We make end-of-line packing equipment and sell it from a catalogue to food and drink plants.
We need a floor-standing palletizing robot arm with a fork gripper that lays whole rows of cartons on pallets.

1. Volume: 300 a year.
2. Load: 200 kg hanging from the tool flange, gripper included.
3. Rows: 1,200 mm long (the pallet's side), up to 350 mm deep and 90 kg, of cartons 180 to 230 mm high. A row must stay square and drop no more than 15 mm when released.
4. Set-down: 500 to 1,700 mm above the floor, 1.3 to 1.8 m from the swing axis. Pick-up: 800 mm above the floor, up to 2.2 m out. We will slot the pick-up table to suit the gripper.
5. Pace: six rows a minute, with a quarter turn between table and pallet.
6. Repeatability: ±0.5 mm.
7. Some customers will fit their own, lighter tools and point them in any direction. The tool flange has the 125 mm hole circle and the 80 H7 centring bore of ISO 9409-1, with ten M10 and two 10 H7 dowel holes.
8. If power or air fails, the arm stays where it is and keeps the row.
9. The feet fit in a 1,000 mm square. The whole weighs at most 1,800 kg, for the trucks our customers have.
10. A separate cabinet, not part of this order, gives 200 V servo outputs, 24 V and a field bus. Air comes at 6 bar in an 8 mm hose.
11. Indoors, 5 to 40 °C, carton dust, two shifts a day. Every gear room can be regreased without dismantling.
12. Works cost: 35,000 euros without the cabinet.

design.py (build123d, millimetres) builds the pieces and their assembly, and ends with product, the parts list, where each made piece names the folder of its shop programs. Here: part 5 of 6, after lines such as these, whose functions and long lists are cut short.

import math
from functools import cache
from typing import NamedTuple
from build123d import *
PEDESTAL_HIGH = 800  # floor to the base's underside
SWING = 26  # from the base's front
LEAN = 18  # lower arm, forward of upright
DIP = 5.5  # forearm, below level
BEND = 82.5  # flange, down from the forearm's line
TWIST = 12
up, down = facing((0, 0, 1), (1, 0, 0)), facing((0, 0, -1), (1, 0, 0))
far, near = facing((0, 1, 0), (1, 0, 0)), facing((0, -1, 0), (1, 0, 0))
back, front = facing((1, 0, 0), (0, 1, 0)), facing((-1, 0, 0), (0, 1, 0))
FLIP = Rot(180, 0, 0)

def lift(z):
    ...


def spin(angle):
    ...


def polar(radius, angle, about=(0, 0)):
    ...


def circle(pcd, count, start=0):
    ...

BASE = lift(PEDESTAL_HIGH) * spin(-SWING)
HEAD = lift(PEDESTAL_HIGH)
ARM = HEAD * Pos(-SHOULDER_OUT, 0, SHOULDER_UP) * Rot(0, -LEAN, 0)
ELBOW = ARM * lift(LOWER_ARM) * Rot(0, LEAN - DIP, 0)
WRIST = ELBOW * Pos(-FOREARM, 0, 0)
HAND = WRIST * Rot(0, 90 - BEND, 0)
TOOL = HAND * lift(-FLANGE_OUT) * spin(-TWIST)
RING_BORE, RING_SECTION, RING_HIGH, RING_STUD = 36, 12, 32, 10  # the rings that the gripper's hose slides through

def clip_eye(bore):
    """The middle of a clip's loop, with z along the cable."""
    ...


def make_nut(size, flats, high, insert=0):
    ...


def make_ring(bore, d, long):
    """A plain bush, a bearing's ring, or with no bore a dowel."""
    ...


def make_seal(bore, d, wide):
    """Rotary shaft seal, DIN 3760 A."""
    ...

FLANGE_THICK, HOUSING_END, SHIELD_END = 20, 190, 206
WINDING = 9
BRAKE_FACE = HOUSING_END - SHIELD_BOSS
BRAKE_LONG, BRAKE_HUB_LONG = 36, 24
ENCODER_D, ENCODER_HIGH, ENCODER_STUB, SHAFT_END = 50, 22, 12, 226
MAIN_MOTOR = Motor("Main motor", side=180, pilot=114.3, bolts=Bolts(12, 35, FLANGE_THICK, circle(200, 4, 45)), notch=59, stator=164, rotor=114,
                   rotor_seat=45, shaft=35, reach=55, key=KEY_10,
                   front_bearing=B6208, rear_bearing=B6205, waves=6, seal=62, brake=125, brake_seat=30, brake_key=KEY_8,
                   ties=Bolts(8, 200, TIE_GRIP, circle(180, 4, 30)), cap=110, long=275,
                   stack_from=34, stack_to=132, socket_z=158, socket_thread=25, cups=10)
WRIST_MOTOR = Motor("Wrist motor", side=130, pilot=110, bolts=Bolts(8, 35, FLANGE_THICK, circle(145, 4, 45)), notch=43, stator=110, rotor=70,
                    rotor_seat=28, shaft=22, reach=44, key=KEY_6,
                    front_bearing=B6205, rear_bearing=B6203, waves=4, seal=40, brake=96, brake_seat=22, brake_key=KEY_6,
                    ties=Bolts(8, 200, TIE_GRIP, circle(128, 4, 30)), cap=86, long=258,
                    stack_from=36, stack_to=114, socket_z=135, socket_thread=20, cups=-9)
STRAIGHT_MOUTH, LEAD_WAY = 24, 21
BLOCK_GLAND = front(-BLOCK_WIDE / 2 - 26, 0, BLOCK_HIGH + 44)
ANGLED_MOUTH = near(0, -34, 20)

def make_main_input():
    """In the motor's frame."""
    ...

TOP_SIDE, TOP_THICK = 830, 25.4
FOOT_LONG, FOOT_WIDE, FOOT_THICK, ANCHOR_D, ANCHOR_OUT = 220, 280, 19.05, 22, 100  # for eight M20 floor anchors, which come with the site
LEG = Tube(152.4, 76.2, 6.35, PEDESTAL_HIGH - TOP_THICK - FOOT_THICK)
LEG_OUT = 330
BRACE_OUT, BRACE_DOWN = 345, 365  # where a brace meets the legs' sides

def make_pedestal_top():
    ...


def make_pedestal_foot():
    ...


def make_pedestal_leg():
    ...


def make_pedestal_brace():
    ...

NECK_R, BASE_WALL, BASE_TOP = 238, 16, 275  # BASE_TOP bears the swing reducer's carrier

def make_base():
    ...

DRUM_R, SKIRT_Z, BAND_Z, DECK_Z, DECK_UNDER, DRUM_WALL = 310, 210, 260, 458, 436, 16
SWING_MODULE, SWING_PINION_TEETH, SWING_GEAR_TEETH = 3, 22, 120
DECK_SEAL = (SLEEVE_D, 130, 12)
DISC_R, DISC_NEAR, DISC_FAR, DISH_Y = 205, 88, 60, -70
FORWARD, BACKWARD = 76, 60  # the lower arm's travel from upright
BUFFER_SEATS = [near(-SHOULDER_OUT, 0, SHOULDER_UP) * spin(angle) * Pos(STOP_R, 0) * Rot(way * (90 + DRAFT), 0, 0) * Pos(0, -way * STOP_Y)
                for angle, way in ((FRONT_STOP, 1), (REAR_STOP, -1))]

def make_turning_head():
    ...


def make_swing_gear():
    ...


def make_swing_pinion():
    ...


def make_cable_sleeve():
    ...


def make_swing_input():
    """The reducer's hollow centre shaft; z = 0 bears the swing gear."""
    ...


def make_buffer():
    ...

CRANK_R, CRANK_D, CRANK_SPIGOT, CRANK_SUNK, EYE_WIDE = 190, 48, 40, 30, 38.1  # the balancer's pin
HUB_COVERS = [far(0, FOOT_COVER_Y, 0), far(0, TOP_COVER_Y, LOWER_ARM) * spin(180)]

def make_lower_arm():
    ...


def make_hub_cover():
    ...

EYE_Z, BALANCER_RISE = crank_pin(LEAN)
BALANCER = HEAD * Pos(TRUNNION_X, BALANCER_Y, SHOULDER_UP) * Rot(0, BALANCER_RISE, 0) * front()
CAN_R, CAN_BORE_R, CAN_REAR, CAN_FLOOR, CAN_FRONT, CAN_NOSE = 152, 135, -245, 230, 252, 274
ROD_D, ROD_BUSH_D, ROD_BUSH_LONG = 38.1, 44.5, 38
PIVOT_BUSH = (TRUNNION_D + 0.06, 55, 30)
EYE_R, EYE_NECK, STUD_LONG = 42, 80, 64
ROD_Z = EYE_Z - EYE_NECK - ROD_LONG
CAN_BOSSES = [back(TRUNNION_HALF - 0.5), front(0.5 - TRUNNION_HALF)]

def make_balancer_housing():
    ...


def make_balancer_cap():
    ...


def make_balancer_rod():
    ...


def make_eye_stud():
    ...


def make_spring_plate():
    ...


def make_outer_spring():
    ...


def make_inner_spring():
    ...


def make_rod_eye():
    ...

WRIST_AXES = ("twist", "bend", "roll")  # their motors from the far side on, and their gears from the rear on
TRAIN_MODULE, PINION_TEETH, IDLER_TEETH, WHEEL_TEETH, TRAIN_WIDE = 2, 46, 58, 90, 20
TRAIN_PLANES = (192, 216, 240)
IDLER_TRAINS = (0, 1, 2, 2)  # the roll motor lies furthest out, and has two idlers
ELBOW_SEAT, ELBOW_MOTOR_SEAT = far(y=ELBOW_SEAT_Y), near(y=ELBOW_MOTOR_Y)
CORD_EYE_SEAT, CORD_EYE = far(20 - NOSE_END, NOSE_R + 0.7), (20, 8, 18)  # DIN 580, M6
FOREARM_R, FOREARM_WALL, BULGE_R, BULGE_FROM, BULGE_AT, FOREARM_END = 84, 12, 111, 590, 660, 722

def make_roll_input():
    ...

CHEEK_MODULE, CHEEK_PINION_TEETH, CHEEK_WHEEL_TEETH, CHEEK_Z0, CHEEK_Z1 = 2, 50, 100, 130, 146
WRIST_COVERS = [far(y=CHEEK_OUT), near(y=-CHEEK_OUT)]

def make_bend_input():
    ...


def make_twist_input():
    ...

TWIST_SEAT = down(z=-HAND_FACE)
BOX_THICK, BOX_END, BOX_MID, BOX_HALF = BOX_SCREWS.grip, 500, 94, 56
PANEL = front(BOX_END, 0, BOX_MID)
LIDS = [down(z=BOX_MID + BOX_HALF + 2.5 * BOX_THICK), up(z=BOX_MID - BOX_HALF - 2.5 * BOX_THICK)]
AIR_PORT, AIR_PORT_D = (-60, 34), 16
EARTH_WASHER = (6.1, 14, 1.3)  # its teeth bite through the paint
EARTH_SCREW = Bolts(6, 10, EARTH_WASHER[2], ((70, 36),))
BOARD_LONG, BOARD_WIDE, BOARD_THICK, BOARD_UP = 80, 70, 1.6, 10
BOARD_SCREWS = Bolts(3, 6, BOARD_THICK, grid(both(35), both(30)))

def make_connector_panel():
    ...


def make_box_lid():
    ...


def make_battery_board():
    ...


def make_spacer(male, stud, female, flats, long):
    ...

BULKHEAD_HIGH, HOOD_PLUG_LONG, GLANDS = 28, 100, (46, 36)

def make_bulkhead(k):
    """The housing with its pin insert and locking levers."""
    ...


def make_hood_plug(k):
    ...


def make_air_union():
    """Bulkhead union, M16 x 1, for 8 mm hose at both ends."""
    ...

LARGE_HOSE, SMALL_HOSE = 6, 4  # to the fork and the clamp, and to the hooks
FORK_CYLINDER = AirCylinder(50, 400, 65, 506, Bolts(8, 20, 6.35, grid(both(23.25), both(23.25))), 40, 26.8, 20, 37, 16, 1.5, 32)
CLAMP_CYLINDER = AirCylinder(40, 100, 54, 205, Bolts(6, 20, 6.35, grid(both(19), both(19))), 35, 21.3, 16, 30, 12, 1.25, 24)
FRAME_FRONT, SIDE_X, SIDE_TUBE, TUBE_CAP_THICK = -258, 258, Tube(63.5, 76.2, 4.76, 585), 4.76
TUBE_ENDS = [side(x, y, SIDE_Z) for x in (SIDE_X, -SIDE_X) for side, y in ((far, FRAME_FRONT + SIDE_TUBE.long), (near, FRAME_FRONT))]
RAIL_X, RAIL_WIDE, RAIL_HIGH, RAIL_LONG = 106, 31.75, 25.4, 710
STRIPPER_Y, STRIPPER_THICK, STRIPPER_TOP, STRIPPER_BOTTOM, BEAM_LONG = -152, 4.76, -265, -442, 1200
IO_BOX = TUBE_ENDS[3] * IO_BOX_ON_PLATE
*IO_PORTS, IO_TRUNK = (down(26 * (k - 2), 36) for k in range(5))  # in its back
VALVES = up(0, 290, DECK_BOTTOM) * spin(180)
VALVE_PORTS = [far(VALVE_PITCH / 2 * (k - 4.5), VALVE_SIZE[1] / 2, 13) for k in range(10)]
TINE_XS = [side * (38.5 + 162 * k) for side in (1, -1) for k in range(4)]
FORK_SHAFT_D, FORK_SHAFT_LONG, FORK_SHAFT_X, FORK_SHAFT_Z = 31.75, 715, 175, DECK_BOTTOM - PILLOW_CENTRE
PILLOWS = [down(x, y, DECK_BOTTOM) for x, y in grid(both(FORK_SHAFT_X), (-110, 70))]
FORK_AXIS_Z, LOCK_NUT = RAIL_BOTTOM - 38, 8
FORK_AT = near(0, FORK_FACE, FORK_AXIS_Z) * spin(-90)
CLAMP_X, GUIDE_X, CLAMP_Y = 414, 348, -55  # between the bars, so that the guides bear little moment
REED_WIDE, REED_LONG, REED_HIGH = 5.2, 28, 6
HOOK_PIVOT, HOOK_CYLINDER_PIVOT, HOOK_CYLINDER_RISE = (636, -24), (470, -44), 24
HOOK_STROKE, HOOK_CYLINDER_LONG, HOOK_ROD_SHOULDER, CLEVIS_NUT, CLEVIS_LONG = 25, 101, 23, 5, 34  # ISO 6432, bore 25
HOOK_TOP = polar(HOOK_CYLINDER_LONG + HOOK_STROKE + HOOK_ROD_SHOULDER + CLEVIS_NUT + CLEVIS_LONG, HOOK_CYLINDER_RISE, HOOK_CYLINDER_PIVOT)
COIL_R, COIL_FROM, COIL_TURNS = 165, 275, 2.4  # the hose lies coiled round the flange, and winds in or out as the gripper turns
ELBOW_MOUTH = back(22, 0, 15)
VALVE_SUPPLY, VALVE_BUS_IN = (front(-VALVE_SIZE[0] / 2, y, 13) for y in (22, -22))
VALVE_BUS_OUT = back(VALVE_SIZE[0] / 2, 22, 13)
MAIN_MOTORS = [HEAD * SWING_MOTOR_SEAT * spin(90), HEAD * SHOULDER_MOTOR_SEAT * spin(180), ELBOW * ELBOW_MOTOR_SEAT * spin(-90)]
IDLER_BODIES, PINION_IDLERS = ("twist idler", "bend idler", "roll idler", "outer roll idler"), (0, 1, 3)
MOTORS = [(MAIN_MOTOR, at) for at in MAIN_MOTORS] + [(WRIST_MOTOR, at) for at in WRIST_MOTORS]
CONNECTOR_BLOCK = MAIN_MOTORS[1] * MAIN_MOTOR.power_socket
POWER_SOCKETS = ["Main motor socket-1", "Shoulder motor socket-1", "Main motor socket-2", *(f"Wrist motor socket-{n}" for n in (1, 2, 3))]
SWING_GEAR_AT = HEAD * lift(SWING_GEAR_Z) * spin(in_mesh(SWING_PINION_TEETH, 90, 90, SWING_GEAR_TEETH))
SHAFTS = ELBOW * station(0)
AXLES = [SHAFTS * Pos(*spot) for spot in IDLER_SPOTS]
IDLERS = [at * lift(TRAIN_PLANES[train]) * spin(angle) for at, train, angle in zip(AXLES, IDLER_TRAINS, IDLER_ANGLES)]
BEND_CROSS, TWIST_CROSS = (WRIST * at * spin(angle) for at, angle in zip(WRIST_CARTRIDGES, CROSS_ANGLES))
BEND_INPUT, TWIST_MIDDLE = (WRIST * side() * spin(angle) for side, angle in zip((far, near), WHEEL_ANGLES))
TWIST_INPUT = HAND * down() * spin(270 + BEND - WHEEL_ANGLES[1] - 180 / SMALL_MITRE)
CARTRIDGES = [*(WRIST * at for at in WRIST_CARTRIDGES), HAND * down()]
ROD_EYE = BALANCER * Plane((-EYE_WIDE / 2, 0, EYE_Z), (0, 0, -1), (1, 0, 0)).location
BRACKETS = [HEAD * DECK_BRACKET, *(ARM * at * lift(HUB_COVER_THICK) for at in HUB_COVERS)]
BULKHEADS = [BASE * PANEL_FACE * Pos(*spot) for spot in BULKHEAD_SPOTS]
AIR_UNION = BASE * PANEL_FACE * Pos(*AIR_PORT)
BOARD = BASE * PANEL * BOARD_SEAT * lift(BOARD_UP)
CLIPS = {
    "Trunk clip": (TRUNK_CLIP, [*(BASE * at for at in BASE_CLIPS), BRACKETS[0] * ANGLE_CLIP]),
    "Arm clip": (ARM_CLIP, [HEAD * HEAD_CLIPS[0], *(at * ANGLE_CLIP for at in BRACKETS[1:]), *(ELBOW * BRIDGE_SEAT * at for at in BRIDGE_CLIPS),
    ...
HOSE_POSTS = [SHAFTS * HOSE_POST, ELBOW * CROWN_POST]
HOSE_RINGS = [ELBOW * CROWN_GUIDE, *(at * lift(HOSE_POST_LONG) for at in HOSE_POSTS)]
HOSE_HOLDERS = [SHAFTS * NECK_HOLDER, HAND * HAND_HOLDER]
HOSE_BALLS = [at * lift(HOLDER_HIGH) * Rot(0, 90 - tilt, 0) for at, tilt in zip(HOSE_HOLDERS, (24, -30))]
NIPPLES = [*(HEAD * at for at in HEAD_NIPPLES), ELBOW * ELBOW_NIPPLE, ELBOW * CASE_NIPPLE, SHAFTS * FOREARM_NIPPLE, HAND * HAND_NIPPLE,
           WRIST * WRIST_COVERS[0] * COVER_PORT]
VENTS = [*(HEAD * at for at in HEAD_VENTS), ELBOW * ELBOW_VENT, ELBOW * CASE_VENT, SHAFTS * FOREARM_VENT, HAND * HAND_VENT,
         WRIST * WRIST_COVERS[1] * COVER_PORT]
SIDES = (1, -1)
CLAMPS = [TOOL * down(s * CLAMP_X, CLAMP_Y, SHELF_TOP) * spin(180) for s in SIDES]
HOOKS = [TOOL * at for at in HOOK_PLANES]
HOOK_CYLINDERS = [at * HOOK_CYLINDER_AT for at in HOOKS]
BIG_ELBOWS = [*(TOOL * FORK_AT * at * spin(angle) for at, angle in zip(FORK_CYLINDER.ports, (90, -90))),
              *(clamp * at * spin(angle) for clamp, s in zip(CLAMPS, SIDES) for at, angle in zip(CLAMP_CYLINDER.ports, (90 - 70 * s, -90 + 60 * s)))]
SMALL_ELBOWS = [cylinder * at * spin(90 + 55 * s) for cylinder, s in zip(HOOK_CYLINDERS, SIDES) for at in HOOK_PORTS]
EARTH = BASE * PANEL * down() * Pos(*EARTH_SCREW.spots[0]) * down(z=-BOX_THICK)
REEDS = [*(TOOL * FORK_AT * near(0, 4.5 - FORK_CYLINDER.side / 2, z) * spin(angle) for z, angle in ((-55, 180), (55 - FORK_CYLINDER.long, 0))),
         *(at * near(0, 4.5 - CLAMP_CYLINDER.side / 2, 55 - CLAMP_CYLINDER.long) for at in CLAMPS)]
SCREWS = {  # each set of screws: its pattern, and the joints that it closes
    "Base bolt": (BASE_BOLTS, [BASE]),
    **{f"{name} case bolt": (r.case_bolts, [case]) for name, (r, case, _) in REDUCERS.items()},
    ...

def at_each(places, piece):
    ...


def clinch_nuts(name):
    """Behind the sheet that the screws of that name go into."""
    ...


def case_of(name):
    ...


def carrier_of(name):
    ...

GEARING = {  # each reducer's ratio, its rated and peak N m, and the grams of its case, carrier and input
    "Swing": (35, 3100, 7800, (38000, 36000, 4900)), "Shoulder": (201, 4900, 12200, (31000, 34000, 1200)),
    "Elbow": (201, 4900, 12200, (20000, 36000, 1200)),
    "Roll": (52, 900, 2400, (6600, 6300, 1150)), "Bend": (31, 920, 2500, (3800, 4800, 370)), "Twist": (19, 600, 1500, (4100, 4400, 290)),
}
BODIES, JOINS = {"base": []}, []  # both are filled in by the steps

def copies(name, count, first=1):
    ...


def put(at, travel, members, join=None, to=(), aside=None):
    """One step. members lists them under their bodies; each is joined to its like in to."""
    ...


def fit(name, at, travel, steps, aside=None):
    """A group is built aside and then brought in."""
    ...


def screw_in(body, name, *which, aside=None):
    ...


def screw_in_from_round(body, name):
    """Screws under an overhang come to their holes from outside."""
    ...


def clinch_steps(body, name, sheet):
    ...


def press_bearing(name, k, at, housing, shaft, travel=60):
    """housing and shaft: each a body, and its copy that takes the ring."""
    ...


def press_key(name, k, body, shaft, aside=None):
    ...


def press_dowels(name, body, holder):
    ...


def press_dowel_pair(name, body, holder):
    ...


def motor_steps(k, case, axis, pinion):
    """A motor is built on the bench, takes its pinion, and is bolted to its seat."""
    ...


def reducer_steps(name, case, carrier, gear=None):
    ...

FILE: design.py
def cartridge_steps(k, body, shaft):
    at, sleeve = CARTRIDGES[k], (body, f"Cartridge-{k + 1}")
    return [*fit(f"{shaft[0]} cartridge", at, 160, [
        put(at, 0, dict([sleeve])),
        press_bearing("Cartridge bearing", 2 * k, at * FLIP, sleeve, shaft),
        put(at, 60, {shaft[0]: f"Bearing spacer-{k + 1}"}),
        press_bearing("Cartridge bearing", 2 * k + 1, at, sleeve, shaft),
        put(at * FLIP, 110, dict([shaft])),
        press_key("Wrist key", k, *shaft),
    ]), *screw_in(body, "Cartridge screw", k)]


def idler_steps(k):
    axis, at, n = WRIST_AXES[IDLER_TRAINS[k]], AXLES[k], k - IDLER_TRAINS[k]
    idler, axle = (IDLER_BODIES[k], f"Idler-{k + 1}"), ("upper arm", f"{axis.title()} axle-{n + 1}")
    return [*fit(idler[0], at, 90, [put(at, 0, dict([idler])), press_bearing("Idler bearing", k, at, idler, axle), put(at * FLIP, 30, dict([axle]))]),
            put(at, 60, {"upper arm": f"Axle washer-{k + 1}"}), *screw_in("upper arm", f"{axis.title()} axle bolt", n)]


def clip_steps(body, name, *which):
    return [step for k in which for step in (put(SCREWS[f"{name} screw"][1][k], 12, {body: f"{name}-{k + 1}"}), *screw_in(body, f"{name} screw", k))]


def bracket_steps(body, k, *clip):
    return [put(BRACKETS[k], 20, {body: f"Clip bracket-{k + 1}"}), *screw_in(body, "Bracket screw", k), *clip_steps(body, *clip)]


def nipple_steps(body, *which):
    return [put(places[k], 15, {body: f"{name}-{k + 1}"}) for k in which for name, places in (("Grease nipple", NIPPLES), ("Vent plug", VENTS))]


def pedestal_steps():
    legs = copies("Pedestal leg", 4)
    JOINS.extend([leg, other, "weld"] for k, leg in enumerate(legs)
                 for other in ("Pedestal top-1", f"Pedestal brace-{k + 1}", f"Pedestal brace-{(k - 1) % 4 + 1}"))
    return [
        put(BASE, 20, {"base": copies("Pedestal foot", 4)}),
        put(BASE, 20, {"base": legs}, "weld", copies("Pedestal foot", 4)),
        *[put(BASE, 420, {"base": brace}) for brace in copies("Pedestal brace", 4)],
        put(BASE, 20, {"base": "Pedestal top-1"}),
        press_dowels("Base dowel", "base", "Pedestal top-1"),
    ]


def swing_steps():
    below = HEAD * FLIP
    return [*fit("column", HEAD, 60, [
        put(HEAD, 0, {"head": "Turning head-1"}),
        put(below, 260, {"head": "Sleeve seal-1"}, "press", "Turning head-1"),
        *fit("swing reducer", below, 260, [
            put(HEAD, 0, {"head": "Swing reducer case-1", "base": "Swing reducer carrier-1", "swing gear": "Swing reducer input-1"}),
            put(HEAD, 30, {"swing gear": "Swing gear-1"}),
            *screw_in("swing gear", "Swing gear screw")]),
        *screw_in("head", "Swing case bolt"),
        *fit("base", below, 260, [put(BASE, 0, {"base": "Base-1"}), put(BASE, 20, {"base": "Cable sleeve-1"}, "glue", "Base-1"),
                                  *clip_steps("base", "Trunk clip", 0, 1)]),
        *screw_in("base", "Swing carrier bolt"),
    ]), *screw_in_from_round("base", "Base bolt"), *bracket_steps("head", 0, "Trunk clip", 2), *clip_steps("head", "Arm clip", 0),
            *clip_steps("head", "Motor clip", 0), *nipple_steps("head", 0, 1),
        *motor_steps(0, "head", "swing", "Swing pinion-1")]


def shoulder_steps():
    return [
        *[put(HEAD * at, 25, {"head": f"Stop buffer-{k + 1}"}) for k, at in enumerate(BUFFER_SEATS)],
        *reducer_steps("Shoulder", "head", "lower arm"),
        put(far(), 200, {"lower arm": "Lower arm-1"}),
        *screw_in("lower arm", "Shoulder carrier bolt"),
        *motor_steps(1, "head", "shoulder", "Shoulder reducer input-1"),
        put(CONNECTOR_BLOCK, 25, {"head": "Shoulder motor plug-1"}, aside=Vector(0, -200)),
    ]


def balancer_steps():
    rear, can, rod = BALANCER * FLIP, "Balancer housing-1", "balancer rod"
    return [*fit("balancer", far(), 420, [
        put(BALANCER, 0, {"balancer": can}),
        put(BALANCER, 50, {"balancer": "Rod bush-1"}, "press", can),
        *[put(BALANCER * at, 40, {"balancer": f"Pivot bush-{k + 1}"}, "press", can) for k, at in enumerate(CAN_BOSSES)],
        put(rear, 500, {"balancer": ["Outer spring-1", "Inner spring-1"]}),
        *fit(rod, rear, 600, [put(rear, 0, {rod: "Balancer rod-1"}), put(rear, 20, {rod: "Spring plate-1"}), *screw_in(rod, "Spring plate bolt")]),
        # The eye goes on while a press holds the plate in; a split collar under it keeps the preload until the balancer is pinned in
        put(BALANCER, 40, {rod: "Eye stud-1"}),
        put(BALANCER, 40, {rod: "Rod eye-1"}),
        put(rear, 20, {"balancer": "Balancer cap-1"}),
        *screw_in("balancer", "Balancer cap screw"),
        put(ROD_EYE, 40, {rod: "Eye bearing-1"}, "press", "Rod eye-1"),
    ]),
        put(near(), 150, {"head": "Near trunnion-1"}),
        press_dowels("Stand dowel", "head", "Turning head-1"),
        put(far(), 40, {"head": "Balancer stand-1"}),
        *screw_in("head", "Stand bolt"),
        put(far(), 80, {"head": "Far trunnion-1"}),
        *screw_in("head", "Trunnion screw"),
        put(far(), 90, {"lower arm": "Crank pin-1"}),
        *screw_in("lower arm", "Crank bolt"),
    ]


def elbow_steps():
    arm, rear = "upper arm", SHAFTS * FLIP
    twist, bend, roll = ((f"{axis} shaft", f"{axis.title()} shaft-1") for axis in WRIST_AXES)
    return [*fit("elbow", near(), 60, [
        put(SHAFTS, 0, {arm: "Elbow housing-1"}),
        press_dowel_pair("Gear cover", arm, "Elbow housing-1"),
        *fit("twist shaft", SHAFTS, 100, [
            put(rear, 0, dict([twist])),
            press_key("Twist shaft key", 0, *twist),
            put(rear, 60, {twist[0]: "Twist wheel-1"}, "press", twist[1]),
            press_bearing("Twist shaft bearing", 0, rear, (arm, "Elbow housing-1"), twist)]),
        *[step for k in range(len(IDLERS)) for step in idler_steps(k)],
        *fit("gear cover", SHAFTS, 700, [
            put(SHAFTS, 0, {arm: "Gear cover-1"}),
            press_bearing("Roll shaft bearing", 0, SHAFTS, (arm, "Gear cover-1"), roll),
            put(SHAFTS, 100, dict([roll])),
            press_key("Roll shaft key", 0, *roll),
            put(rear, 60, {roll[0]: "Roll wheel-1"}, "press", roll[1]),
            *fit("bend shaft", rear, 660, [
                put(rear, 0, dict([bend])),
                press_bearing("Bend shaft bearing", 0, rear, (roll[0], "Roll wheel-1"), bend),
                press_key("Bend shaft key", 0, *bend),
                put(rear, 40, {bend[0]: "Bend wheel-1"}, "press", bend[1])])]),
        *screw_in(arm, "Gear cover screw"),
        *reducer_steps("Elbow", arm, "lower arm"),
        *nipple_steps(arm, 2, 3),
        *motor_steps(2, arm, "elbow", "Elbow reducer input-1"),
        *[step for k, axis in enumerate(WRIST_AXES) for step in motor_steps(3 + k, arm, axis, f"{axis.title()} pinion-1")],
    ]), *screw_in("lower arm", "Elbow carrier bolt")]


def forearm_steps():
    bend, twist = ("bend shaft", "Bend shaft-1"), ("twist shaft", "Twist shaft-1")
    return [
        put(SHAFTS, 580, {"upper arm": "Forearm-1"}),
        *screw_in_from_round("upper arm", "Forearm bolt"),
        press_key("Roll shaft key", 1, "roll shaft", "Roll shaft-1"),
        *reducer_steps("Roll", "upper arm", "wrist", "roll shaft"),
        *fit("wrist neck", SHAFTS, 130, [put(SHAFTS, 0, {"wrist": "Wrist neck-1"}),
                                         press_bearing("Bend shaft bearing", 1, SHAFTS, ("wrist", "Wrist neck-1"), (bend[0], None))]),
        *screw_in("wrist", "Roll carrier bolt"),
        press_key("Bend shaft key", 1, *bend),
        *fit("bend mitre", SHAFTS, 90, [put(SHAFTS, 0, {bend[0]: "Bend mitre-1"}, "press", bend[1]),
                                        press_bearing("Pilot bearing", 0, SHAFTS, (bend[0], "Bend mitre-1"), (twist[0], None))]),
        press_key("Twist shaft key", 1, *twist, aside=SHAFTS.z_axis.direction * 40),
        put(SHAFTS, 30, {twist[0]: "Twist mitre-1"}, "press", twist[1]),
        *nipple_steps("upper arm", 4),
    ]


def wrist_steps():
    shafts = [("bend cross", "Bend mitre shaft-1"), *zip(("twist cross", "twist middle", "twist input"), copies("Twist mitre shaft", 3))]
    bend_input = ("bend input", "Bend reducer input-1")
    gears = zip((BEND_CROSS, TWIST_CROSS, BEND_INPUT, TWIST_MIDDLE), copies("Cheek pinion", 2) + copies("Cheek wheel", 2),
                (*shafts[:2], bend_input, shafts[2]))
    return [
        put(SHAFTS, 80, {"wrist": "Wrist body-1"}),
        *screw_in("wrist", "Wrist bolt"),
        *fit("hand", SHAFTS, 240, [
            put(HAND, 0, {"hand": "Tilting housing-1"}),
            press_bearing("Support bearing", 0, near(), ("hand", "Tilting housing-1"), ("wrist", "Cartridge-3")),
            *cartridge_steps(3, "hand", shafts[3]),
            *reducer_steps("Twist", "hand", "tool", "twist input"),
            put(TOOL * FLIP, 20, {"tool": "Tool flange-1"}),
            *screw_in("tool", "Twist carrier bolt")]),
        *reducer_steps("Bend", "wrist", "hand", "bend input"),
        *screw_in("hand", "Bend carrier bolt"),
        press_key("Wrist key", 4, *bend_input),
        *[step for k in range(3) for step in cartridge_steps(k, "wrist", shafts[k])],
        *[step for k, (at, gear, (body, shaft)) in enumerate(gears, 1) for step in (
            put(at, 40, {body: gear}, "press", shaft), put(at, 10, {body: f"Gear end washer-{k}"}), put(at, 15, {body: f"Gear end screw-{k}"}))],
        *[put(WRIST * at, 40, {"wrist": f"Wrist cover-{k + 1}"}) for k, at in enumerate(WRIST_COVERS)],
        *screw_in("wrist", "Wrist cover screw"),
        *nipple_steps("hand", 5), *nipple_steps("wrist", 6),
    ]


def side_frame_steps(k):
    """One side of the gripper: its weldment, its end hook and its clamp cylinder."""
    n, side, outward, below = k + 1, SIDE_NAMES[k], TOOL * (back, front)[k](), TOOL * FLIP
    hook, cylinder, rod = f"{side} hook", f"{side} hook cylinder", f"{side} hook rod"
    caps = [*copies("Tube cap", 3), "Box plate-1"]
    return [*fit(f"{side} frame", outward, 120, [
        put(TOOL, 0, {"tool": f"Side tube-{n}"}),
        *[put(TOOL * TUBE_ENDS[i], 20, {"tool": caps[i]}, "weld", f"Side tube-{n}") for i in (2 * k, 2 * k + 1)],
        put(below, 20, {"tool": f"Stripper post-{n}"}, "weld", f"Side tube-{n}"),
        put(outward, 20, {"tool": f"Outrigger-{n}"}, "weld", f"Side tube-{n}"),
        put(outward, 20, {"tool": f"Outrigger cap-{n}"}, "weld", f"Outrigger-{n}"),
        put(TOOL, 60, {"tool": f"Clamp shelf-{n}"}, "weld", f"Outrigger-{n}"),
        put(TOOL, 60, {"tool": copies("Cylinder lug", 2, 2 * k + 1)}, "weld", f"Outrigger-{n}"),
        *fit(f"{hook} bracket", outward, 30, [put(TOOL, 0, {"tool": f"Cheek foot-{n}"}),
                                              put(outward, 20, {"tool": copies("Hook cheek", 2, 2 * k + 1)}, "weld", f"Cheek foot-{n}")]),
        *screw_in("tool", "Hook bracket screw", k),
        *fit(hook, outward, 60, [put(TOOL, 0, {hook: f"Hook lever-{n}"}), put(below, 20, {hook: f"Hook-{n}"}, "weld", f"Hook lever-{n}")]),
        *fit(cylinder, TOOL, 60, [put(TOOL, 0, {cylinder: f"Hook cylinder-{n}", rod: f"Hook cylinder rod-{n}"}),
                                  *[put(HOOK_CYLINDERS[k], 30, {rod: f"{name}-{n}"}) for name in ("Clevis lock nut", "Clevis")],
                                  put(SMALL_ELBOWS[2 * k], 12, {cylinder: copies("Small air elbow", 2, 2 * k + 1)})]),
        *[put(at, 45, {body: f"{name}-{3 * k + pin + 1}"}) for pin, body in enumerate(("tool", "tool", rod))
          for at, name in ((HOOKS[k], "Pivot screw"), (HOOKS[k] * FLIP, "Pivot nut"))],
        put(TOOL, 70, {"tool": [f"Clamp cylinder-{n}", f"Clamp cylinder switch-{n}"], "clamp": f"Clamp cylinder rod-{n}"}),
        put(REEDS[2 + k], 8, {"tool": f"Switch set screw-{2 + n}"}),
        *screw_in("tool", "Clamp cylinder screw", k),
        put(TOOL, 20, {"tool": f"Guide bush-{n}"}),
        *screw_in("tool", "Guide screw", k),
        put(below, 200, {"clamp": [f"Rod coupler-{n}", f"Guide rod-{n}"]}),
        put(BIG_ELBOWS[2 * n], 12, {"tool": copies("Large air elbow", 2, 2 * n + 1)}),
    ]), *screw_in("tool", "Side tube bolt", k)]


def gripper_steps():
    below, posts, arms, nut_plates = TOOL * FLIP, copies("Fork post", 2), copies("Clamp arm", 2), copies("Nut plate", len(TINE_XS) + 4)
    JOINS.extend([arm, bar, "weld"] for arm in arms for bar in copies("Clamp bar", 2))
    return [
        *fit("adapter", below, 30, [put(below, 0, {"tool": "Gripper adapter-1"}),
                                    press_dowels("Tool dowel", "tool", "Gripper adapter-1"), press_dowel_pair("Deck", "tool", "Gripper adapter-1")]),
        *screw_in("tool", "Tool bolt"),
        *fit("deck", below, 80, [
            put(TOOL, 0, {"tool": "Gripper deck-1"}),
            put(below, 20, {"tool": copies("Bearing block", len(PILLOWS))}),
            *screw_in("tool", "Bearing block screw"),
            put(below, 20, {"tool": copies("Frame rail", 2)}),
            *screw_in("tool", "Rail screw"),
            *side_frame_steps(0), *side_frame_steps(1),
            put(TOOL, 20, {"tool": "End plate-1"}),
            *screw_in("tool", "End plate screw"),
            put(TOOL * IO_BOX, 20, {"tool": "Junction box-1"}),
            *screw_in("tool", "Junction box screw"),
            put(TOOL, 20, {"tool": "Valve terminal-1"}),
            *screw_in("tool", "Valve screw"),
            *clip_steps("tool", "Gripper clip", 0, 1, 2, 3), *clip_steps("tool", "Coil clip", 0)]),
        *screw_in("tool", "Deck bolt"),
        *fit("fork cylinder", below, 100, [
            put(TOOL, 0, {"tool": ["Fork cylinder-1", *copies("Fork cylinder switch", 2)], "fork": "Fork cylinder rod-1"}),
            put(REEDS[0], 8, {"tool": copies("Switch set screw", 2)}),
            *[put(at, 80, {"tool": f"Cylinder foot-{k + 1}"}) for k, at in enumerate(SCREWS["Fork cylinder screw"][1])],
            *screw_in("tool", "Fork cylinder screw"),
            put(TOOL * FORK_AT, 40, {"fork": "Rod nut-1"}),
            put(BIG_ELBOWS[0], 12, {"tool": copies("Large air elbow", 2)})]),
        *screw_in("tool", "Foot bolt"),
        *fit("fork", TOOL * near(), FORK_SHAFT_LONG + 80, [
            put(TOOL, 0, {"fork": "Fork beam-1"}),
            put(TOOL, 20, {"fork": posts}, "weld", "Fork beam-1"),
            put(below, 20, {"fork": copies("Tine block", len(TINE_XS))}, "weld", "Fork beam-1"),
            put(below, 20, {"fork": copies("Tine", len(TINE_XS))}),
            *[put(TOOL * (back if x > 0 else front)(), 70, {"fork": name}, aside=TOOL.y_axis.direction * -60) for name, x in zip(nut_plates, TINE_XS)],
            *screw_in("fork", "Tine screw"),
            put(TOOL, 130, {"fork": nut_plates[-4:-2]}),
            put(TOOL * far(), 20, {"fork": "Fork yoke-1"}),
            *screw_in("fork", "Yoke screw"),
            put(TOOL * far(), 30, {"fork": copies("Fork shaft", 2)}),
            *screw_in("fork", "Fork shaft bolt")]),
        *fit("clamp", TOOL * far(), 700, [put(TOOL, 0, {"clamp": arms}), put(below, 20, {"clamp": copies("Clamp bar", 2)})]),
        put(below, 65, {"clamp": copies("Clamp arm bolt", 4)}, aside=TOOL.y_axis.direction * 700),
        put(TOOL * back(), BEAM_LONG + 100, {"tool": "Stripper plate-1"}),
        put(below, 70, {"tool": nut_plates[-2:]}),
        *screw_in("tool", "Stripper screw"),
    ]


def cover_steps():
    """The cable guides and the covers that close over the harness."""
    inside = BASE * PANEL
    return [
        *[step for k, at in enumerate(HUB_COVERS) for step in (put(ARM * at, 60, {"lower arm": f"Hub cover-{k + 1}"}),
                *screw_in("lower arm", "Hub cover screw", k), *bracket_steps("lower arm", k + 1, "Arm clip", k + 1))],
        put(ELBOW, 20, {"upper arm": "Cable bridge-1"}),
        *screw_in("upper arm", "Bridge screw"),
        *clip_steps("upper arm", "Arm clip", 3, 4, 5, 6),
        *[put(at, 20, {"upper arm": f"{name}-{k + 1}"}) for name, places in (("Hose post", HOSE_POSTS), ("Hose ring", HOSE_RINGS))
          for k, at in enumerate(places)],
        *[put(at, 20, {body: [f"Hose holder-{n}", f"Hose ball-{n}"]}) for n, body, at in zip((1, 2), ("wrist", "hand"), HOSE_HOLDERS)],
        put(ELBOW * CORD_EYE_SEAT, 20, {"upper arm": "Cord eye-1"}),
        *clip_steps("upper arm", "Hose clip", 0),
        *fit("connector panel", inside * FLIP, 60, [
            put(inside, 0, {"base": "Connector panel-1"}),
            *[step for name in ("Lid nut", "Socket nut", "Earth nut") for step in clinch_steps("base", name, "Connector panel-1")],
            put(inside * FLIP, 30, {"base": ["Power socket-1", "Signal socket-1", "Air union-1"]}),
            put(inside, 20, {"base": "Air union nut-1"}),
            *screw_in("base", "Bulkhead screw"),
            put(inside, 5, {"base": "Earth lock washer-1"}),
            *screw_in("base", "Earth screw"),
            put(inside, 10, {"base": copies("Board spacer", 4)}),
            put(inside, 10, {"base": "Battery board-1"}),
            *screw_in("base", "Board screw")]),
        *screw_in("base", "Panel screw"),
        put(inside * FLIP, 180, {"base": copies("Box lid", 2)}),
        *screw_in("base", "Lid screw"),
        put(inside * FLIP, 30, {"base": ["Power plug-1", "Signal plug-1"]}),
    ]


# ---------------------------------------------------------------- Motion
SIDE_NAMES = ("right", "left")


def joint(name, on, moves, at, limits=None, kind="hinge"):
    return {"name": name, "type": kind, "on": on, "moves": moves, "at": at.position, "axis": at.z_axis.direction,
            **({"range": limits} if limits else {})}


def shaft(name, on, at):
    return joint(name, on, name, at)


def mesh(follows, drive, ratio, *between):
    return {"follows": follows, "drive": drive, "ratio": ratio, "between": between}


def reduced(follows, name, way=1):
    return {**mesh(follows, name.lower(), way * GEARING[name][0], f"{name} reducer input-1", f"{name} reducer carrier-1"), "unit": True}


def servo(name, k, speed, **more):
    m, (_, rated, peak, _) = MOTORS[k][0], GEARING[name]
    return {"joint": name.lower(), "by": [f"{m.name} {part}-{k % 3 + 1}" for part in ("stator", "rotor")], "rated": rated, "peak": peak,
            "speed": speed, "brake": True, **more}


def air_drive(name, cylinder, n, bore, count, speed):
    newtons = round(count * 0.6 * math.pi * bore**2 / 4)  # at 6 bar
    return {"joint": name, "by": [f"{cylinder}-{n}", f"{cylinder} rod-{n}"], "rated": newtons, "peak": newtons, "speed": speed}


JOINTS = [
    joint("swing", "base", "head", HEAD * lift(BASE_TOP), [-180 - SWING, 180 - SWING]),
    joint("shoulder", "head", "lower arm", ARM * near(y=DISC_FAR), [-BACKWARD - LEAN, FORWARD - LEAN]),
    joint("elbow", "lower arm", "upper arm", ELBOW * ELBOW_SEAT, [-140 + FORWARD - LEAN + DIP, 240 - BACKWARD - LEAN + DIP]),  # 140 below to 240 above level, over the shoulder's travel
    joint("roll", "upper arm", "wrist", SHAFTS * lift(FOREARM_END), [-360, 360]),
    joint("bend", "wrist", "hand", WRIST * far(), [BEND - 125, BEND + 125]),
    joint("twist", "hand", "tool", HAND * TWIST_SEAT, [-360 - TWIST, 360 - TWIST]),
    shaft("swing gear", "head", SWING_GEAR_AT),
    *[shaft(f"{axis} rotor", on, at) for axis, on, (_, at) in zip(("swing", "shoulder", "elbow", *WRIST_AXES), ["head"] * 2 + ["upper arm"] * 4,
            MOTORS)],
    *[shaft(name, "upper arm", at) for name, at in zip(IDLER_BODIES, IDLERS)],
    *[shaft(f"{axis} shaft", "upper arm", SHAFTS * lift(plane)) for axis, plane in zip(WRIST_AXES, TRAIN_PLANES)],
    shaft("bend cross", "wrist", BEND_CROSS), shaft("bend input", "wrist", BEND_INPUT),
    shaft("twist cross", "wrist", TWIST_CROSS), shaft("twist middle", "wrist", TWIST_MIDDLE), shaft("twist input", "hand", TWIST_INPUT),
    shaft("balancer", "head", BALANCER * back()),
    joint("balancer rod", "balancer", "balancer rod", BALANCER * lift(CAN_NOSE), kind="slide"),
    joint("fork", "tool", "fork", TOOL * FORK_AT, [0, FORK_CYLINDER.stroke], "slide"),
    joint("clamp", "tool", "clamp", CLAMPS[0], [0, CLAMP_CYLINDER.stroke], "slide"),
    *[item for side, plane, at in zip(SIDE_NAMES, HOOKS, HOOK_CYLINDERS) for item in (
        shaft(f"{side} hook", "tool", plane * Pos(*HOOK_PIVOT)),
        shaft(f"{side} hook cylinder", "tool", plane * Pos(*HOOK_CYLINDER_PIVOT)),
        joint(f"{side} hook rod", f"{side} hook cylinder", f"{side} hook rod", at, [-HOOK_STROKE, 0], "slide"))],
]
LOOPS = [{"between": between, "at": at.position, "axis": at.z_axis.direction} for between, at in (
    (["balancer rod", "lower arm"], ROD_EYE * lift(EYE_WIDE / 2)),
    *(([f"{side} hook rod", f"{side} hook"], plane * Pos(*HOOK_TOP)) for side, plane in zip(SIDE_NAMES, HOOKS)))]
COUPLES = [
    reduced("swing gear", "Swing", -1), mesh("swing rotor", "swing gear", -SWING_GEAR_TEETH / SWING_PINION_TEETH, "Swing pinion-1", "Swing gear-1"),
    reduced("shoulder rotor", "Shoulder"), reduced("elbow rotor", "Elbow"), reduced("roll shaft", "Roll"),
    reduced("bend input", "Bend"),
    mesh("bend cross", "bend input", -CHEEK_WHEEL_TEETH / CHEEK_PINION_TEETH, "Cheek pinion-1", "Cheek wheel-1"),
    mesh("bend shaft", "bend cross", 1, "Bend mitre-1", "Bend mitre shaft-1"),
    reduced("twist input", "Twist"),
    mesh("twist middle", "twist input", -1, "Twist mitre shaft-2", "Twist mitre shaft-3"),
    mesh("twist cross", "twist middle", -CHEEK_WHEEL_TEETH / CHEEK_PINION_TEETH, "Cheek pinion-2", "Cheek wheel-2"),
    mesh("twist shaft", "twist cross", 1, "Twist mitre-1", "Twist mitre shaft-1"),
    *[mesh(f"{axis} idler", f"{axis} shaft", -WHEEL_TEETH / IDLER_TEETH, f"Idler-{k + 1}", f"{axis.title()} wheel-1")
      for k, axis in enumerate(WRIST_AXES)],
    mesh(IDLER_BODIES[3], IDLER_BODIES[2], -1, "Idler-4", "Idler-3"),
    *[mesh(f"{axis} rotor", IDLER_BODIES[k], IDLER_TEETH / PINION_TEETH, f"{axis.title()} pinion-1", f"Idler-{k + 1}")
      for axis, k in zip(WRIST_AXES, PINION_IDLERS)],
]
DRIVES = [
    servo("Swing", 0, 90), servo("Shoulder", 1, 90), servo("Elbow", 2, 90), servo("Roll", 5, 175), servo("Bend", 4, 150, **{"with": "roll"}),
    servo("Twist", 3, 240, **{"with": "bend"}),
    air_drive("fork", "Fork cylinder", 1, FORK_CYLINDER.bore, 1, 400), air_drive("clamp", "Clamp cylinder", 1, CLAMP_CYLINDER.bore, 2, 300),
    *[air_drive(f"{side} hook rod", "Hook cylinder", k + 1, 25, 1, 100) for k, side in enumerate(SIDE_NAMES)],
]
STOPS = [{"joint": drive["joint"], "at": at, "between": drive["by"][::-1]}
         for drive, stroke in zip(DRIVES[6:], (FORK_CYLINDER.stroke, CLAMP_CYLINDER.stroke, -HOOK_STROKE, -HOOK_STROKE)) for at in (0, stroke)]
HOOKS_OUT, HOOKS_IN = ({f"{side} hook rod": travel for side in SIDE_NAMES} for travel in (-HOOK_STROKE, 0))
SHOW = [
    {"move": {"swing": -100, "shoulder": 22, "elbow": -14, "bend": 34, "twist": 78, **HOOKS_OUT}, "seconds": 1.8},
    {"move": {"clamp": CLAMP_CYLINDER.stroke, **HOOKS_IN}, "seconds": 0.7},
    {"move": {"swing": -45, "shoulder": -12, "elbow": -20, "roll": 12, "bend": 6, "twist": -12}, "seconds": 1.2},
    {"move": {"swing": 25, "shoulder": 25, "elbow": -10, "roll": 0, "bend": 33, "twist": -102}, "seconds": 1.4},
    {"move": {"fork": FORK_CYLINDER.stroke, "clamp": 0, **HOOKS_OUT}, "seconds": 1},
    {"move": {"swing": 0, "shoulder": 0, "elbow": 0, "bend": 0, "twist": 0, "fork": 0, **HOOKS_IN}, "seconds": 1.2},
]

# ---------------------------------------------------------------- Wiring
AXES = ("swing", "shoulder", "elbow", *WRIST_AXES)
PHASES = (("U", "1", "brown"), ("V", "2", "black"), ("W", "3", "grey"), ("PE", "4", "green-yellow"))
PHASE_WIRES = {"swing": ("4 mm2", 14), "shoulder": ("10 mm2", 24), "elbow": ("4 mm2", 14),
               **dict.fromkeys(WRIST_AXES, ("1.5 mm2", 7.5))}  # size, and amps over a working cycle
WINDING_LEADS = {MAIN_MOTOR.name: "4 mm2", WRIST_MOTOR.name: "0.75 mm2"}
BRAKE_LEADS = (("brake +", "5", "red"), ("brake -", "6", "blue"))
ENCODER_CORES = (("5V", "1", "red", 0.15), ("0V", "2", "black", 0.15), ("data +", "3", "white", 0.02), ("data -", "4", "blue", 0.02))
BUS_CORES = (("24V", "1", "brown", 0.5), ("0V", "3", "blue", 0.5), ("bus high", "2", "white", 0.02), ("bus low", "4", "black", 0.02))
SIGNAL_CABLE, AIR_LINE = {"kind": "2x2x0.14 screened robot cable", "d": 4}, {"kind": "grey PU hose 8x5", "d": 8}
HOOK_HOSE, CYLINDER_HOSE = {"kind": "black PU hose 4x2.5", "d": SMALL_HOSE}, {"kind": "black PU hose 6x4", "d": LARGE_HOSE}
# A cord keeps the hose from whipping: it is tied to an eye on the gear cover, and the hose slides through a loop in its upper end
HOSE_TETHER = (((-322, 134, -26), (0, 0, 1)), ((-315, 128, -6), (1, 0, 0)), ((-306, 131, -22), (-1, 0, -4)), ((-335, 124, -62), (-1, 0, -2)),
               ((-402, 100, -126), (-1, 0, 0)), ((-441, 102, -47), (0, 0, 1)), ((-412, 80, 110), (0, -1, 4)), ((-460, 52, 225), (-1, 0, 2)),
               ((-478, 27, 267), (0, -1, 0)), ((-464, 19, 234), (1, 1, -2)), ((-420, 66, 130), (1, 2, -6)))
MOTOR_LEADS = {  # where the leads leave the winding and the brake, and the length and way of each
    MAIN_MOTOR.name: (up(72, 0, MAIN_MOTOR.stack_to + WINDING) * spin(90), spin(150) * up(MAIN_MOTOR.brake / 2, 0, 166) * spin(-60) * back(),
                      ((150, (*polar(72, 25), 170), (*polar(70, 65), 163)), (105, (*polar(70, 115), 162)))),
    WRIST_MOTOR.name: (spin(20) * up(45, 0, WRIST_MOTOR.stack_to + WINDING) * spin(90), spin(185) * down(40, 0, BRAKE_FACE - BRAKE_LONG),
                       ((70, (*polar(41, 55), 137)), (91, (*polar(41, 140), 137)))),
}
TOOL_HOSE = "grey conduit 14"
MOTOR_TAILS = ((200, 325), (155, 310), (205, 290), (195, 220), (265, 280), (420, 450))  # free lengths to each motor's power and encoder plug
HOOK_HOSES = ((290, 385), (305, 330))  # from the valve to the clips, and on to the cylinder
CYLINDER_HOSES = (375, 195, 500, 565, 500, 565)  # to each of the large elbows
SWITCH_LEADS = ((175, 480), (165, 425), (650, 245), (180, 245))  # from the junction box to the clips, and on to the switch


def points(frame, *spots):
    return [(frame * Pos(*spot)).position for spot in spots]


def end(on, by, at, **more):
    """The plug or terminal comes out along the z of at."""
    return {"on": on, "by": by, "at": at.position, "out": at.z_axis.direction, "row": at.x_axis.direction, **more}


def holds(name, *labels, first=0):
    bore, places = CLIPS[name]
    return {label: {"by": f"{name}-{k + 1}", "at": (places[k] * clip_eye(bore)).position, "along": places[k].y_axis.direction}
            for k, label in enumerate(labels, first)}


def run(start, long, finish, way=(), cover=None):
    return {"via": [start, long, *way, finish], **({"cover": cover} if cover else {})}


def base_pins():
    """The nets of the power and the signal connector, pin by pin."""
    return ([f"{axis} {name}" for axis in AXES for name, _, _ in PHASES + BRAKE_LEADS],
            [f"{axis} {core[0]}" for axis, cores in (*((axis, ENCODER_CORES) for axis in AXES), ("tool", BUS_CORES)) for core in cores])


def base_connector(k, drawn, on, at, **more):
    name, poles, amps, mm2 = (("Power", 37, 40, 10), ("Signal", 42, 10, 2.5))[k]  # only the main motors' twelve poles bear 40 A, the rest 10 A
    return end(f"{name} {on}-1", f"heavy-duty {poles}", BULKHEADS[k] * at, drawn=f"{name} {drawn}-1", amps=amps, mm2=mm2, keyed="housing size",
               **more)


def tool_hose_holds():
    balls = {label: {"by": f"Hose ball-{k + 1}", "at": at.position, "along": at.z_axis.direction}
             for k, (label, at) in enumerate(zip(("neck", "hand"), HOSE_BALLS))}
    return {**holds("Hose clip", "case"), **balls, **holds("Coil clip", "gripper")}


def tool_hose_runs():
    """Each wrist axis has slack of its own: roll draws on a bight at the elbow, through three rings; bend has a bow, and twist a coil."""
    crown, post, side = ((at * lift(RING_HIGH)).position for at in HOSE_RINGS)
    coil = [(*polar(COIL_R, COIL_FROM - 30 * COIL_TURNS * k), 72 - 7 * k) for k in range(1, 12)]
    return [
        run("rear", 580, "case", points(ELBOW, (100, 15, -112), (0, -30, -112), (-115, -70, -60), (-140, -180, -30)), "braid"),
        run("case", 2100, "neck", [*points(ELBOW, (-165, -420, -160), (-200, -580, -230), (-200, -640, -80), (-170, -450, 20), (-150, -290, 65)),
                                        side, *points(ELBOW, (-140, -160, 215)), crown, *points(ELBOW, (-330, 20, 230)), post,
                                        *points(ELBOW, (-660, -50, 170))], TOOL_HOSE),
        run("neck", 500, "hand", points(WRIST, (110, -290, -70), (-10, -230, -135)), TOOL_HOSE),
        run("hand", 2500, "gripper", points(TOOL, *coil), "grey spiral"),
        run("gripper", 375, "valve air", points(TOOL, (20, 150, -30), (150, 195, -25))),
        run("gripper", 440, "valve bus", points(TOOL, (20, 145, -30), (170, 190, -25))),
    ]

def arm_harness():
    power_pin, signal_pin = ({net: str(k + 1) for k, net in enumerate(nets)} for nets in base_pins())
    cores = lambda axis, table: [[f"{axis} {name}", signal_pin[f"{axis} {name}"], *core] for name, *core in table]
    earth = EARTH * lift(EARTH_SCREW.grip)
    ends = {
        **{name: base_connector(k, "socket", "plug", down(z=-12)) for k, name in enumerate(("power", "signal"))},
        "battery": {"board": "Battery board-1", "ref": "J1"},
        "earth": {"on": "Earth screw-1", "by": "ring M6", "at": earth.position, "out": -earth.x_axis.direction, "row": earth.z_axis.direction},
        "air": end("Air union-1", "fitting", AIR_UNION * down(z=-18)),
        "valve air": end("Valve terminal-1", "fitting", TOOL * VALVES * VALVE_SUPPLY),
        "valve bus": end("Valve terminal-1", "M12 4", TOOL * VALVES * VALVE_BUS_IN, keyed="pins for bus in, sockets for bus out"),
    }
    wires = [["PE", "power.37", "earth.1", "4 mm2 flex green-yellow"]]
    cables = [{**SIGNAL_CABLE, "from": "signal", "to": "valve bus", "cores": cores("tool", BUS_CORES)},
              {**AIR_LINE, "from": "air", "to": "valve air"}]
    runs = [
        run("power", 225, "box", cover="braid"), run("signal", 195, "box", cover="braid"), run("battery", 205, "box", cover="braid"),
        run("earth", 220, "box"), run("air", 170, "box"),
        run("box", 88, "base", cover="braid"),
        run("base", 705, "deck", points(BASE, (110, 0, 140), (15, 0, 230), (0, 0, 360)), "braid"),
        run("deck", 295, "motors", points(HEAD, (-40, -55, 570), (-85, -100, 510)), "braid"),
        run("deck", 400, "head", points(HEAD, (-25, 25, 590), (-85, 110, 530)), "braid"),
        run("head", 640, "foot", points(HEAD, (-135, 400, 480), (-200, 500, 590), (-275, 450, 715)), "braid"),
        run("foot", 1335, "top", points(ARM, (0, 275, 15), (-30, 235, 120), (-70, 225, 300), (-40, 230, 520), (5, 255, 780), (15, 280, 980),
                                        (0, 295, 1100)), "braid"),
        run("top", 530, "bridge", points(ELBOW, (-25, 500, 25), (-102, 545, 94), (-180, 495, 165)), "braid"),
        run("bridge", 155, "crown", cover="braid"),
        run("crown", 375, "side", points(ELBOW, (-170, 115, 200), (-60, 80, 190), (10, 48, 160)), "braid"),
        run("side", 210, "rear", points(ELBOW, (130, 42, 55)), "braid"),
        *tool_hose_runs(),
    ]
    for k, (axis, (m, at)) in enumerate(zip(AXES, MOTORS)):
        main, motor, encoder = m is MAIN_MOTOR, f"{axis} motor", f"{axis} encoder"
        size, amps = PHASE_WIRES[axis]
        if axis == "shoulder":
            ends[motor] = end(POWER_SOCKETS[k], "heavy-duty 6", CONNECTOR_BLOCK * BLOCK_GLAND, drawn="Shoulder motor plug-1", amps=40, mm2=10)
        else:
            ends[motor] = end(POWER_SOCKETS[k], "M23 6", at * m.power_socket * (lift(STRAIGHT_MOUTH) if main else ANGLED_MOUTH), keyed="axis label")
        ends[encoder] = end(f"Encoder socket-{k + 1}", "M12 8", at * m.encoder_socket * lift(14), keyed="axis label",
                            **({} if main else {"exit": at.z_axis.direction}))
        runs += [run("motors" if k < 2 else "rear", long, plug, cover="braid") for plug, long in zip((motor, encoder), MOTOR_TAILS[k])]
        wires += [[f"{axis} {name}", f"power.{power_pin[f'{axis} {name}']}", f"{motor}.{pin}", f"{size} flex {colour}", amps * (name != "PE")]
                  for name, pin, colour in PHASES]
        wires += [[f"{axis} {name}", f"power.{power_pin[f'{axis} {name}']}", f"{motor}.{pin}", f"AWG24 flex {colour}", 0.9]
                  for name, pin, colour in BRAKE_LEADS]
        wires += [[net, f"battery.{2 * k + n}", f"{encoder}.{4 + n}", f"AWG26 flex {colour}", 0.001]
                  for n, net, colour in ((1, f"BAT{k + 1}", "orange"), (2, "GND", "white"))]
        cables.append({**SIGNAL_CABLE, "from": "signal", "to": encoder, "cores": cores(axis, ENCODER_CORES)})
    clamps = {**holds("Trunk clip", "box", "base", "deck"), **holds("Motor clip", "motors"),
              **holds("Arm clip", "head", "foot", "top", "bridge", "crown", "side", "rear"), **tool_hose_holds()}
    return {"name": "Arm", "after": "Panel screw-4", "ends": ends, "holds": clamps, "runs": runs, "wires": wires, "cables": cables}


def motor_harnesses():
    """Inside each motor, the leads of winding, brake and encoder are soldered to its two sockets."""
    def cups(socket, at, pcd):
        return end(socket, "solder", at, pins={str(n + 1): point for n, point in enumerate(points(at, *circle(pcd, 6)))})

    for k, (axis, (m, at)) in enumerate(zip(AXES, MOTORS)):
        stator, brake, socket = f"{m.name} stator-{k % 3 + 1}", f"{m.name} brake-{k % 3 + 1}", POWER_SOCKETS[k]
        winding_at, brake_at, ways = MOTOR_LEADS[m.name]
        size, amps = WINDING_LEADS[m.name], PHASE_WIRES[axis][1]
        yield {"name": f"{axis.title()} motor leads", "after": socket,
               "ends": {"cups": cups(socket, at * m.power_socket * down(z=m.cups), 9),
                        "winding": end(stator, "lead", at * winding_at), "brake": end(brake, "solder", at * brake_at)},
               "runs": [run(name, long, "cups", points(at, *way)) for name, (long, *way) in zip(("winding", "brake"), ways)],
               "wires": [*([f"{axis} {name}", f"winding.{pin}", f"cups.{pin}", f"{size} silicone {colour}", amps * (name != "PE")]
                           for name, pin, colour in PHASES),
                         *([f"{axis} {name}", f"brake.{n + 1}", f"cups.{pin}", f"AWG24 silicone {colour}", 0.9]
                           for n, (name, pin, colour) in enumerate(BRAKE_LEADS))]}
        leads = [*((f"{axis} {name}", *core) for name, *core in ENCODER_CORES), (f"BAT{k + 1}", "5", "orange", 0.001), ("GND", "6", "white", 0.001)]
        yield {"name": f"{axis.title()} encoder leads", "after": f"{m.name} cap-{k % 3 + 1}",
               "ends": {"cups": cups(f"Encoder socket-{k + 1}", at * m.encoder_socket * down(z=-5), 6),
                        "encoder": end(f"Encoder-{k + 1}", "lead", at * up(0, -15, SHIELD_END + ENCODER_HIGH))},
               "runs": [run("encoder", m.cap / 2 + 60, "cups")],
               "wires": [[net, f"encoder.{pin}", f"cups.{pin}", f"AWG28 {colour}", amps] for net, pin, colour, amps in leads]}


def supply_harnesses():
    """The two cables and the air line that hang from the base and go on to the cabinet."""
    tail = lift(BULKHEAD_HIGH + HOOD_PLUG_LONG)
    lines = (("Power cable", base_connector(0, "plug", "socket", tail), (800, -104), 1015,
              {"kind": "4x10 + 9x4 + 12x1.5 + 12x0.75 screened cable", "d": 34, "amps": 24}),
             ("Signal cable", base_connector(1, "plug", "socket", tail), (865, 20), 1010, {"kind": "14x2x0.5 screened cable", "d": 24, "amps": 0.5}),
             ("Air line", end("Air union-1", "fitting", AIR_UNION * lift(22)), (850, -60), 1110, AIR_LINE))
    return [{"name": name, "ends": {name: plug, "floor": {"by": "open", "at": (BASE * Pos(*spot, 20 - PEDESTAL_HIGH)).position, "out": (0, 0, 1)}},
             "runs": [run(name, long, "floor", points(BASE, (*spot, -220)))], "cables": [{**cable, "from": name, "to": "floor"}]}
            for name, plug, spot, long, cable in lines]


def gripper_harnesses():
    """The hoses of fork and clamp run free from their valves, the clamp's behind the coil. Each side's clips take its hook's hoses and the leads of its switches."""
    valve = lambda k: end("Valve terminal-1", "fitting", TOOL * VALVES * VALVE_PORTS[k])
    port = lambda at: end("Junction box-1", "M12 4", TOOL * IO_BOX * at, keyed="port number")
    switches = [*copies("Fork cylinder switch", 2), *copies("Clamp cylinder switch", 2)]
    for n, (at, k, long) in enumerate(zip(BIG_ELBOWS, (5, 4, 2, 3, 7, 6), CYLINDER_HOSES), 1):
        way = [(SIDES[n > 4] * x, y, z) for x, y, z in ((130, 185, 5), (SIDE_X, 90, 15))] if n > 2 else [(30, 110, -70)] if n == 1 else []
        yield {"name": f"Cylinder hose {n}", "ends": {"valve": valve(k), "elbow": end(f"Large air elbow-{n}", "fitting", at * ELBOW_MOUTH)},
               "runs": [run("valve", long, "elbow", points(TOOL, *way))],
               "cables": [{**CYLINDER_HOSE, "from": "valve", "to": "elbow"}]}
    for k, side in enumerate(SIDE_NAMES):
        ends, runs, cables = {}, [run("back", 137, "front", cover="spiral")], []
        for n, (inner, outer) in enumerate(HOOK_HOSES):
            outlet, elbow = f"valve {n + 1}", f"Small air elbow-{2 * k + n + 1}"
            ends |= {outlet: valve(-1 - n if k else n), elbow: end(elbow, "fitting", SMALL_ELBOWS[2 * k + n] * ELBOW_MOUTH)}
            runs += [run(outlet, inner, "back"), run("front", outer, elbow, points(TOOL, (SIDES[k] * (SIDE_X + 30), -120, 0), (SIDES[k] * CLAMP_X, -115, 0)))]
            cables.append({**HOOK_HOSE, "from": outlet, "to": elbow})
        for n in ((2,), (0, 1, 3))[k]:
            plug, switch, on_fork = f"port {n + 1}", switches[n], n < 2
            ends |= {plug: port(IO_PORTS[n - 3]), switch: end(switch, "lead", REEDS[n] * far(0, REED_LONG / 2, 4.5))}
            runs += [run(plug, SWITCH_LEADS[n][0], "front", () if k else points(TOOL, (-190, -195, -25), (190, -195, -25))),
                     run("back" if on_fork else "front", SWITCH_LEADS[n][1], switch,
                         points(TOOL, (-215, 105, -18), (-RAIL_X, 135, -33), (-62, 150, -70)) if on_fork else ())]
            cables.append({"kind": "2x0.14 cable", "d": 2.6, "from": plug, "to": switch,
                           "cores": [["tool 24V", "1", "1", "brown", 0.01], [switch, "4", "2", "blue", 0.01]]})
        if k:
            ends |= {"bus": end("Valve terminal-1", "M12 4", TOOL * VALVES * VALVE_BUS_OUT, keyed="pins for bus in, sockets for bus out"),
                     "box": port(IO_TRUNK)}
            runs += [run("bus", 265, "back"), run("front", 160, "box")]
            cables.append({**SIGNAL_CABLE, "from": "bus", "to": "box", "cores": [[f"tool {name}", pin, pin, *core] for name, pin, *core in BUS_CORES]})
        yield {"name": f"{side.title()} gripper lines", "ends": ends, "holds": holds("Gripper clip", "front", "back", first=2 * k), "runs": runs,
               "cables": cables}


if __name__ == "__main__":
    quarters = [BASE * spin(90 * k) for k in range(4)]
    assembly = Compound(children=[
        BASE * lift(-TOP_THICK) * make_pedestal_top(),  # Pedestal top-1
        *at_each([q * Pos(LEG_OUT, 0, FOOT_THICK - PEDESTAL_HIGH) for q in quarters], make_pedestal_leg()),  # Pedestal leg
        *at_each([q * Pos(LEG_OUT, 0, -PEDESTAL_HIGH) for q in quarters], make_pedestal_foot()),  # Pedestal foot
        *at_each([q * spin(45) * far((BRACE_OUT + LEG.deep / 2) / math.sqrt(2), 0, -BRACE_DOWN) for q in quarters], make_pedestal_brace()),  # Pedestal brace
        BASE * make_base(),  # Base-1
        BASE * make_cable_sleeve(),  # Cable sleeve-1
        BASE * PANEL * make_connector_panel(),  # Connector panel-1
        *at_each([BASE * at for at in LIDS], make_box_lid()),  # Box lid
        BULKHEADS[0] * make_bulkhead(0),  # Power socket-1
        BULKHEADS[1] * make_bulkhead(1),  # Signal socket-1
        BULKHEADS[0] * lift(BULKHEAD_HIGH) * make_hood_plug(0),  # Power plug-1
        BULKHEADS[1] * lift(BULKHEAD_HIGH) * make_hood_plug(1),  # Signal plug-1
        *clinch_nuts("Lid nut"),  # Lid nut
        *clinch_nuts("Socket nut"),  # Socket nut
        *clinch_nuts("Earth nut"),  # Earth nut
        AIR_UNION * down(z=-BOX_THICK) * make_nut(AIR_PORT_D, 24, LOCK_NUT),  # Air union nut-1
        AIR_UNION * make_air_union(),  # Air union-1
        EARTH * make_ring(*EARTH_WASHER),  # Earth lock washer-1
        BOARD * make_battery_board(),  # Battery board-1
        *at_each([BOARD * Pos(*spot, -BOARD_UP) for spot in BOARD_SCREWS.spots], make_spacer(3, BOX_THICK, 3, 5.5, BOARD_UP)),  # Board spacer
        HEAD * make_turning_head(),  # Turning head-1
        HEAD * down(z=DECK_UNDER + DECK_SEAL[2]) * make_seal(*DECK_SEAL),  # Sleeve seal-1
        SWING_GEAR_AT * make_swing_gear(),  # Swing gear-1
        SWING_GEAR_AT * make_swing_input(),  # Swing reducer input-1
        MAIN_MOTORS[0] * make_swing_pinion(),  # Swing pinion-1
        MAIN_MOTORS[1] * make_main_input(),  # Shoulder reducer input-1
        MAIN_MOTORS[2] * make_main_input(),  # Elbow reducer input-1
        SHAFTS * make_roll_input(),  # Roll reducer input-1
        BEND_INPUT * make_bend_input(),  # Bend reducer input-1
        TWIST_INPUT * make_twist_input(),  # Twist reducer input-1
        case_of("Swing"),  # Swing reducer case-1
        carrier_of("Swing"),  # Swing reducer carrier-1
        case_of("Shoulder"),  # Shoulder reducer case-1
        carrier_of("Shoulder"),  # Shoulder reducer carrier-1
        case_of("Elbow"),  # Elbow reducer case-1
        carrier_of("Elbow"),  # Elbow reducer carrier-1
        case_of("Roll"),  # Roll reducer case-1
        carrier_of("Roll"),  # Roll reducer carrier-1
        case_of("Bend"),  # Bend reducer case-1
        carrier_of("Bend"),  # Bend reducer carrier-1
        case_of("Twist"),  # Twist reducer case-1
        carrier_of("Twist"),  # Twist reducer carrier-1
        *at_each([HEAD * at for at in BUFFER_SEATS], make_buffer()),  # Stop buffer
        ARM * make_lower_arm(),  # Lower arm-1
        *at_each([ARM * at for at in HUB_COVERS], make_hub_cover()),  # Hub cover
        BALANCER * make_balancer_housing(),  # Balancer housing-1
        BALANCER * down(z=CAN_REAR) * make_balancer_cap(),  # Balancer cap-1
        BALANCER * lift(ROD_Z) * make_balancer_rod(),  # Balancer rod-1
        BALANCER * lift(ROD_Z) * make_spring_plate(),  # Spring plate-1
        BALANCER * lift(ROD_Z) * make_outer_spring(),  # Outer spring-1
        BALANCER * lift(ROD_Z) * make_inner_spring(),  # Inner spring-1
        BALANCER * lift(CAN_NOSE - ROD_BUSH_LONG) * make_ring(ROD_D + 0.1, ROD_BUSH_D, ROD_BUSH_LONG),  # Rod bush-1
        BALANCER * lift(EYE_Z - EYE_NECK + STUD_LONG / 2) * make_eye_stud(),  # Eye stud-1
        ROD_EYE * make_rod_eye(),  # Rod eye-1
        *at_each([BALANCER * at * lift(-PIVOT_BUSH[2]) for at in CAN_BOSSES], make_ring(*PIVOT_BUSH)),  # Pivot bush
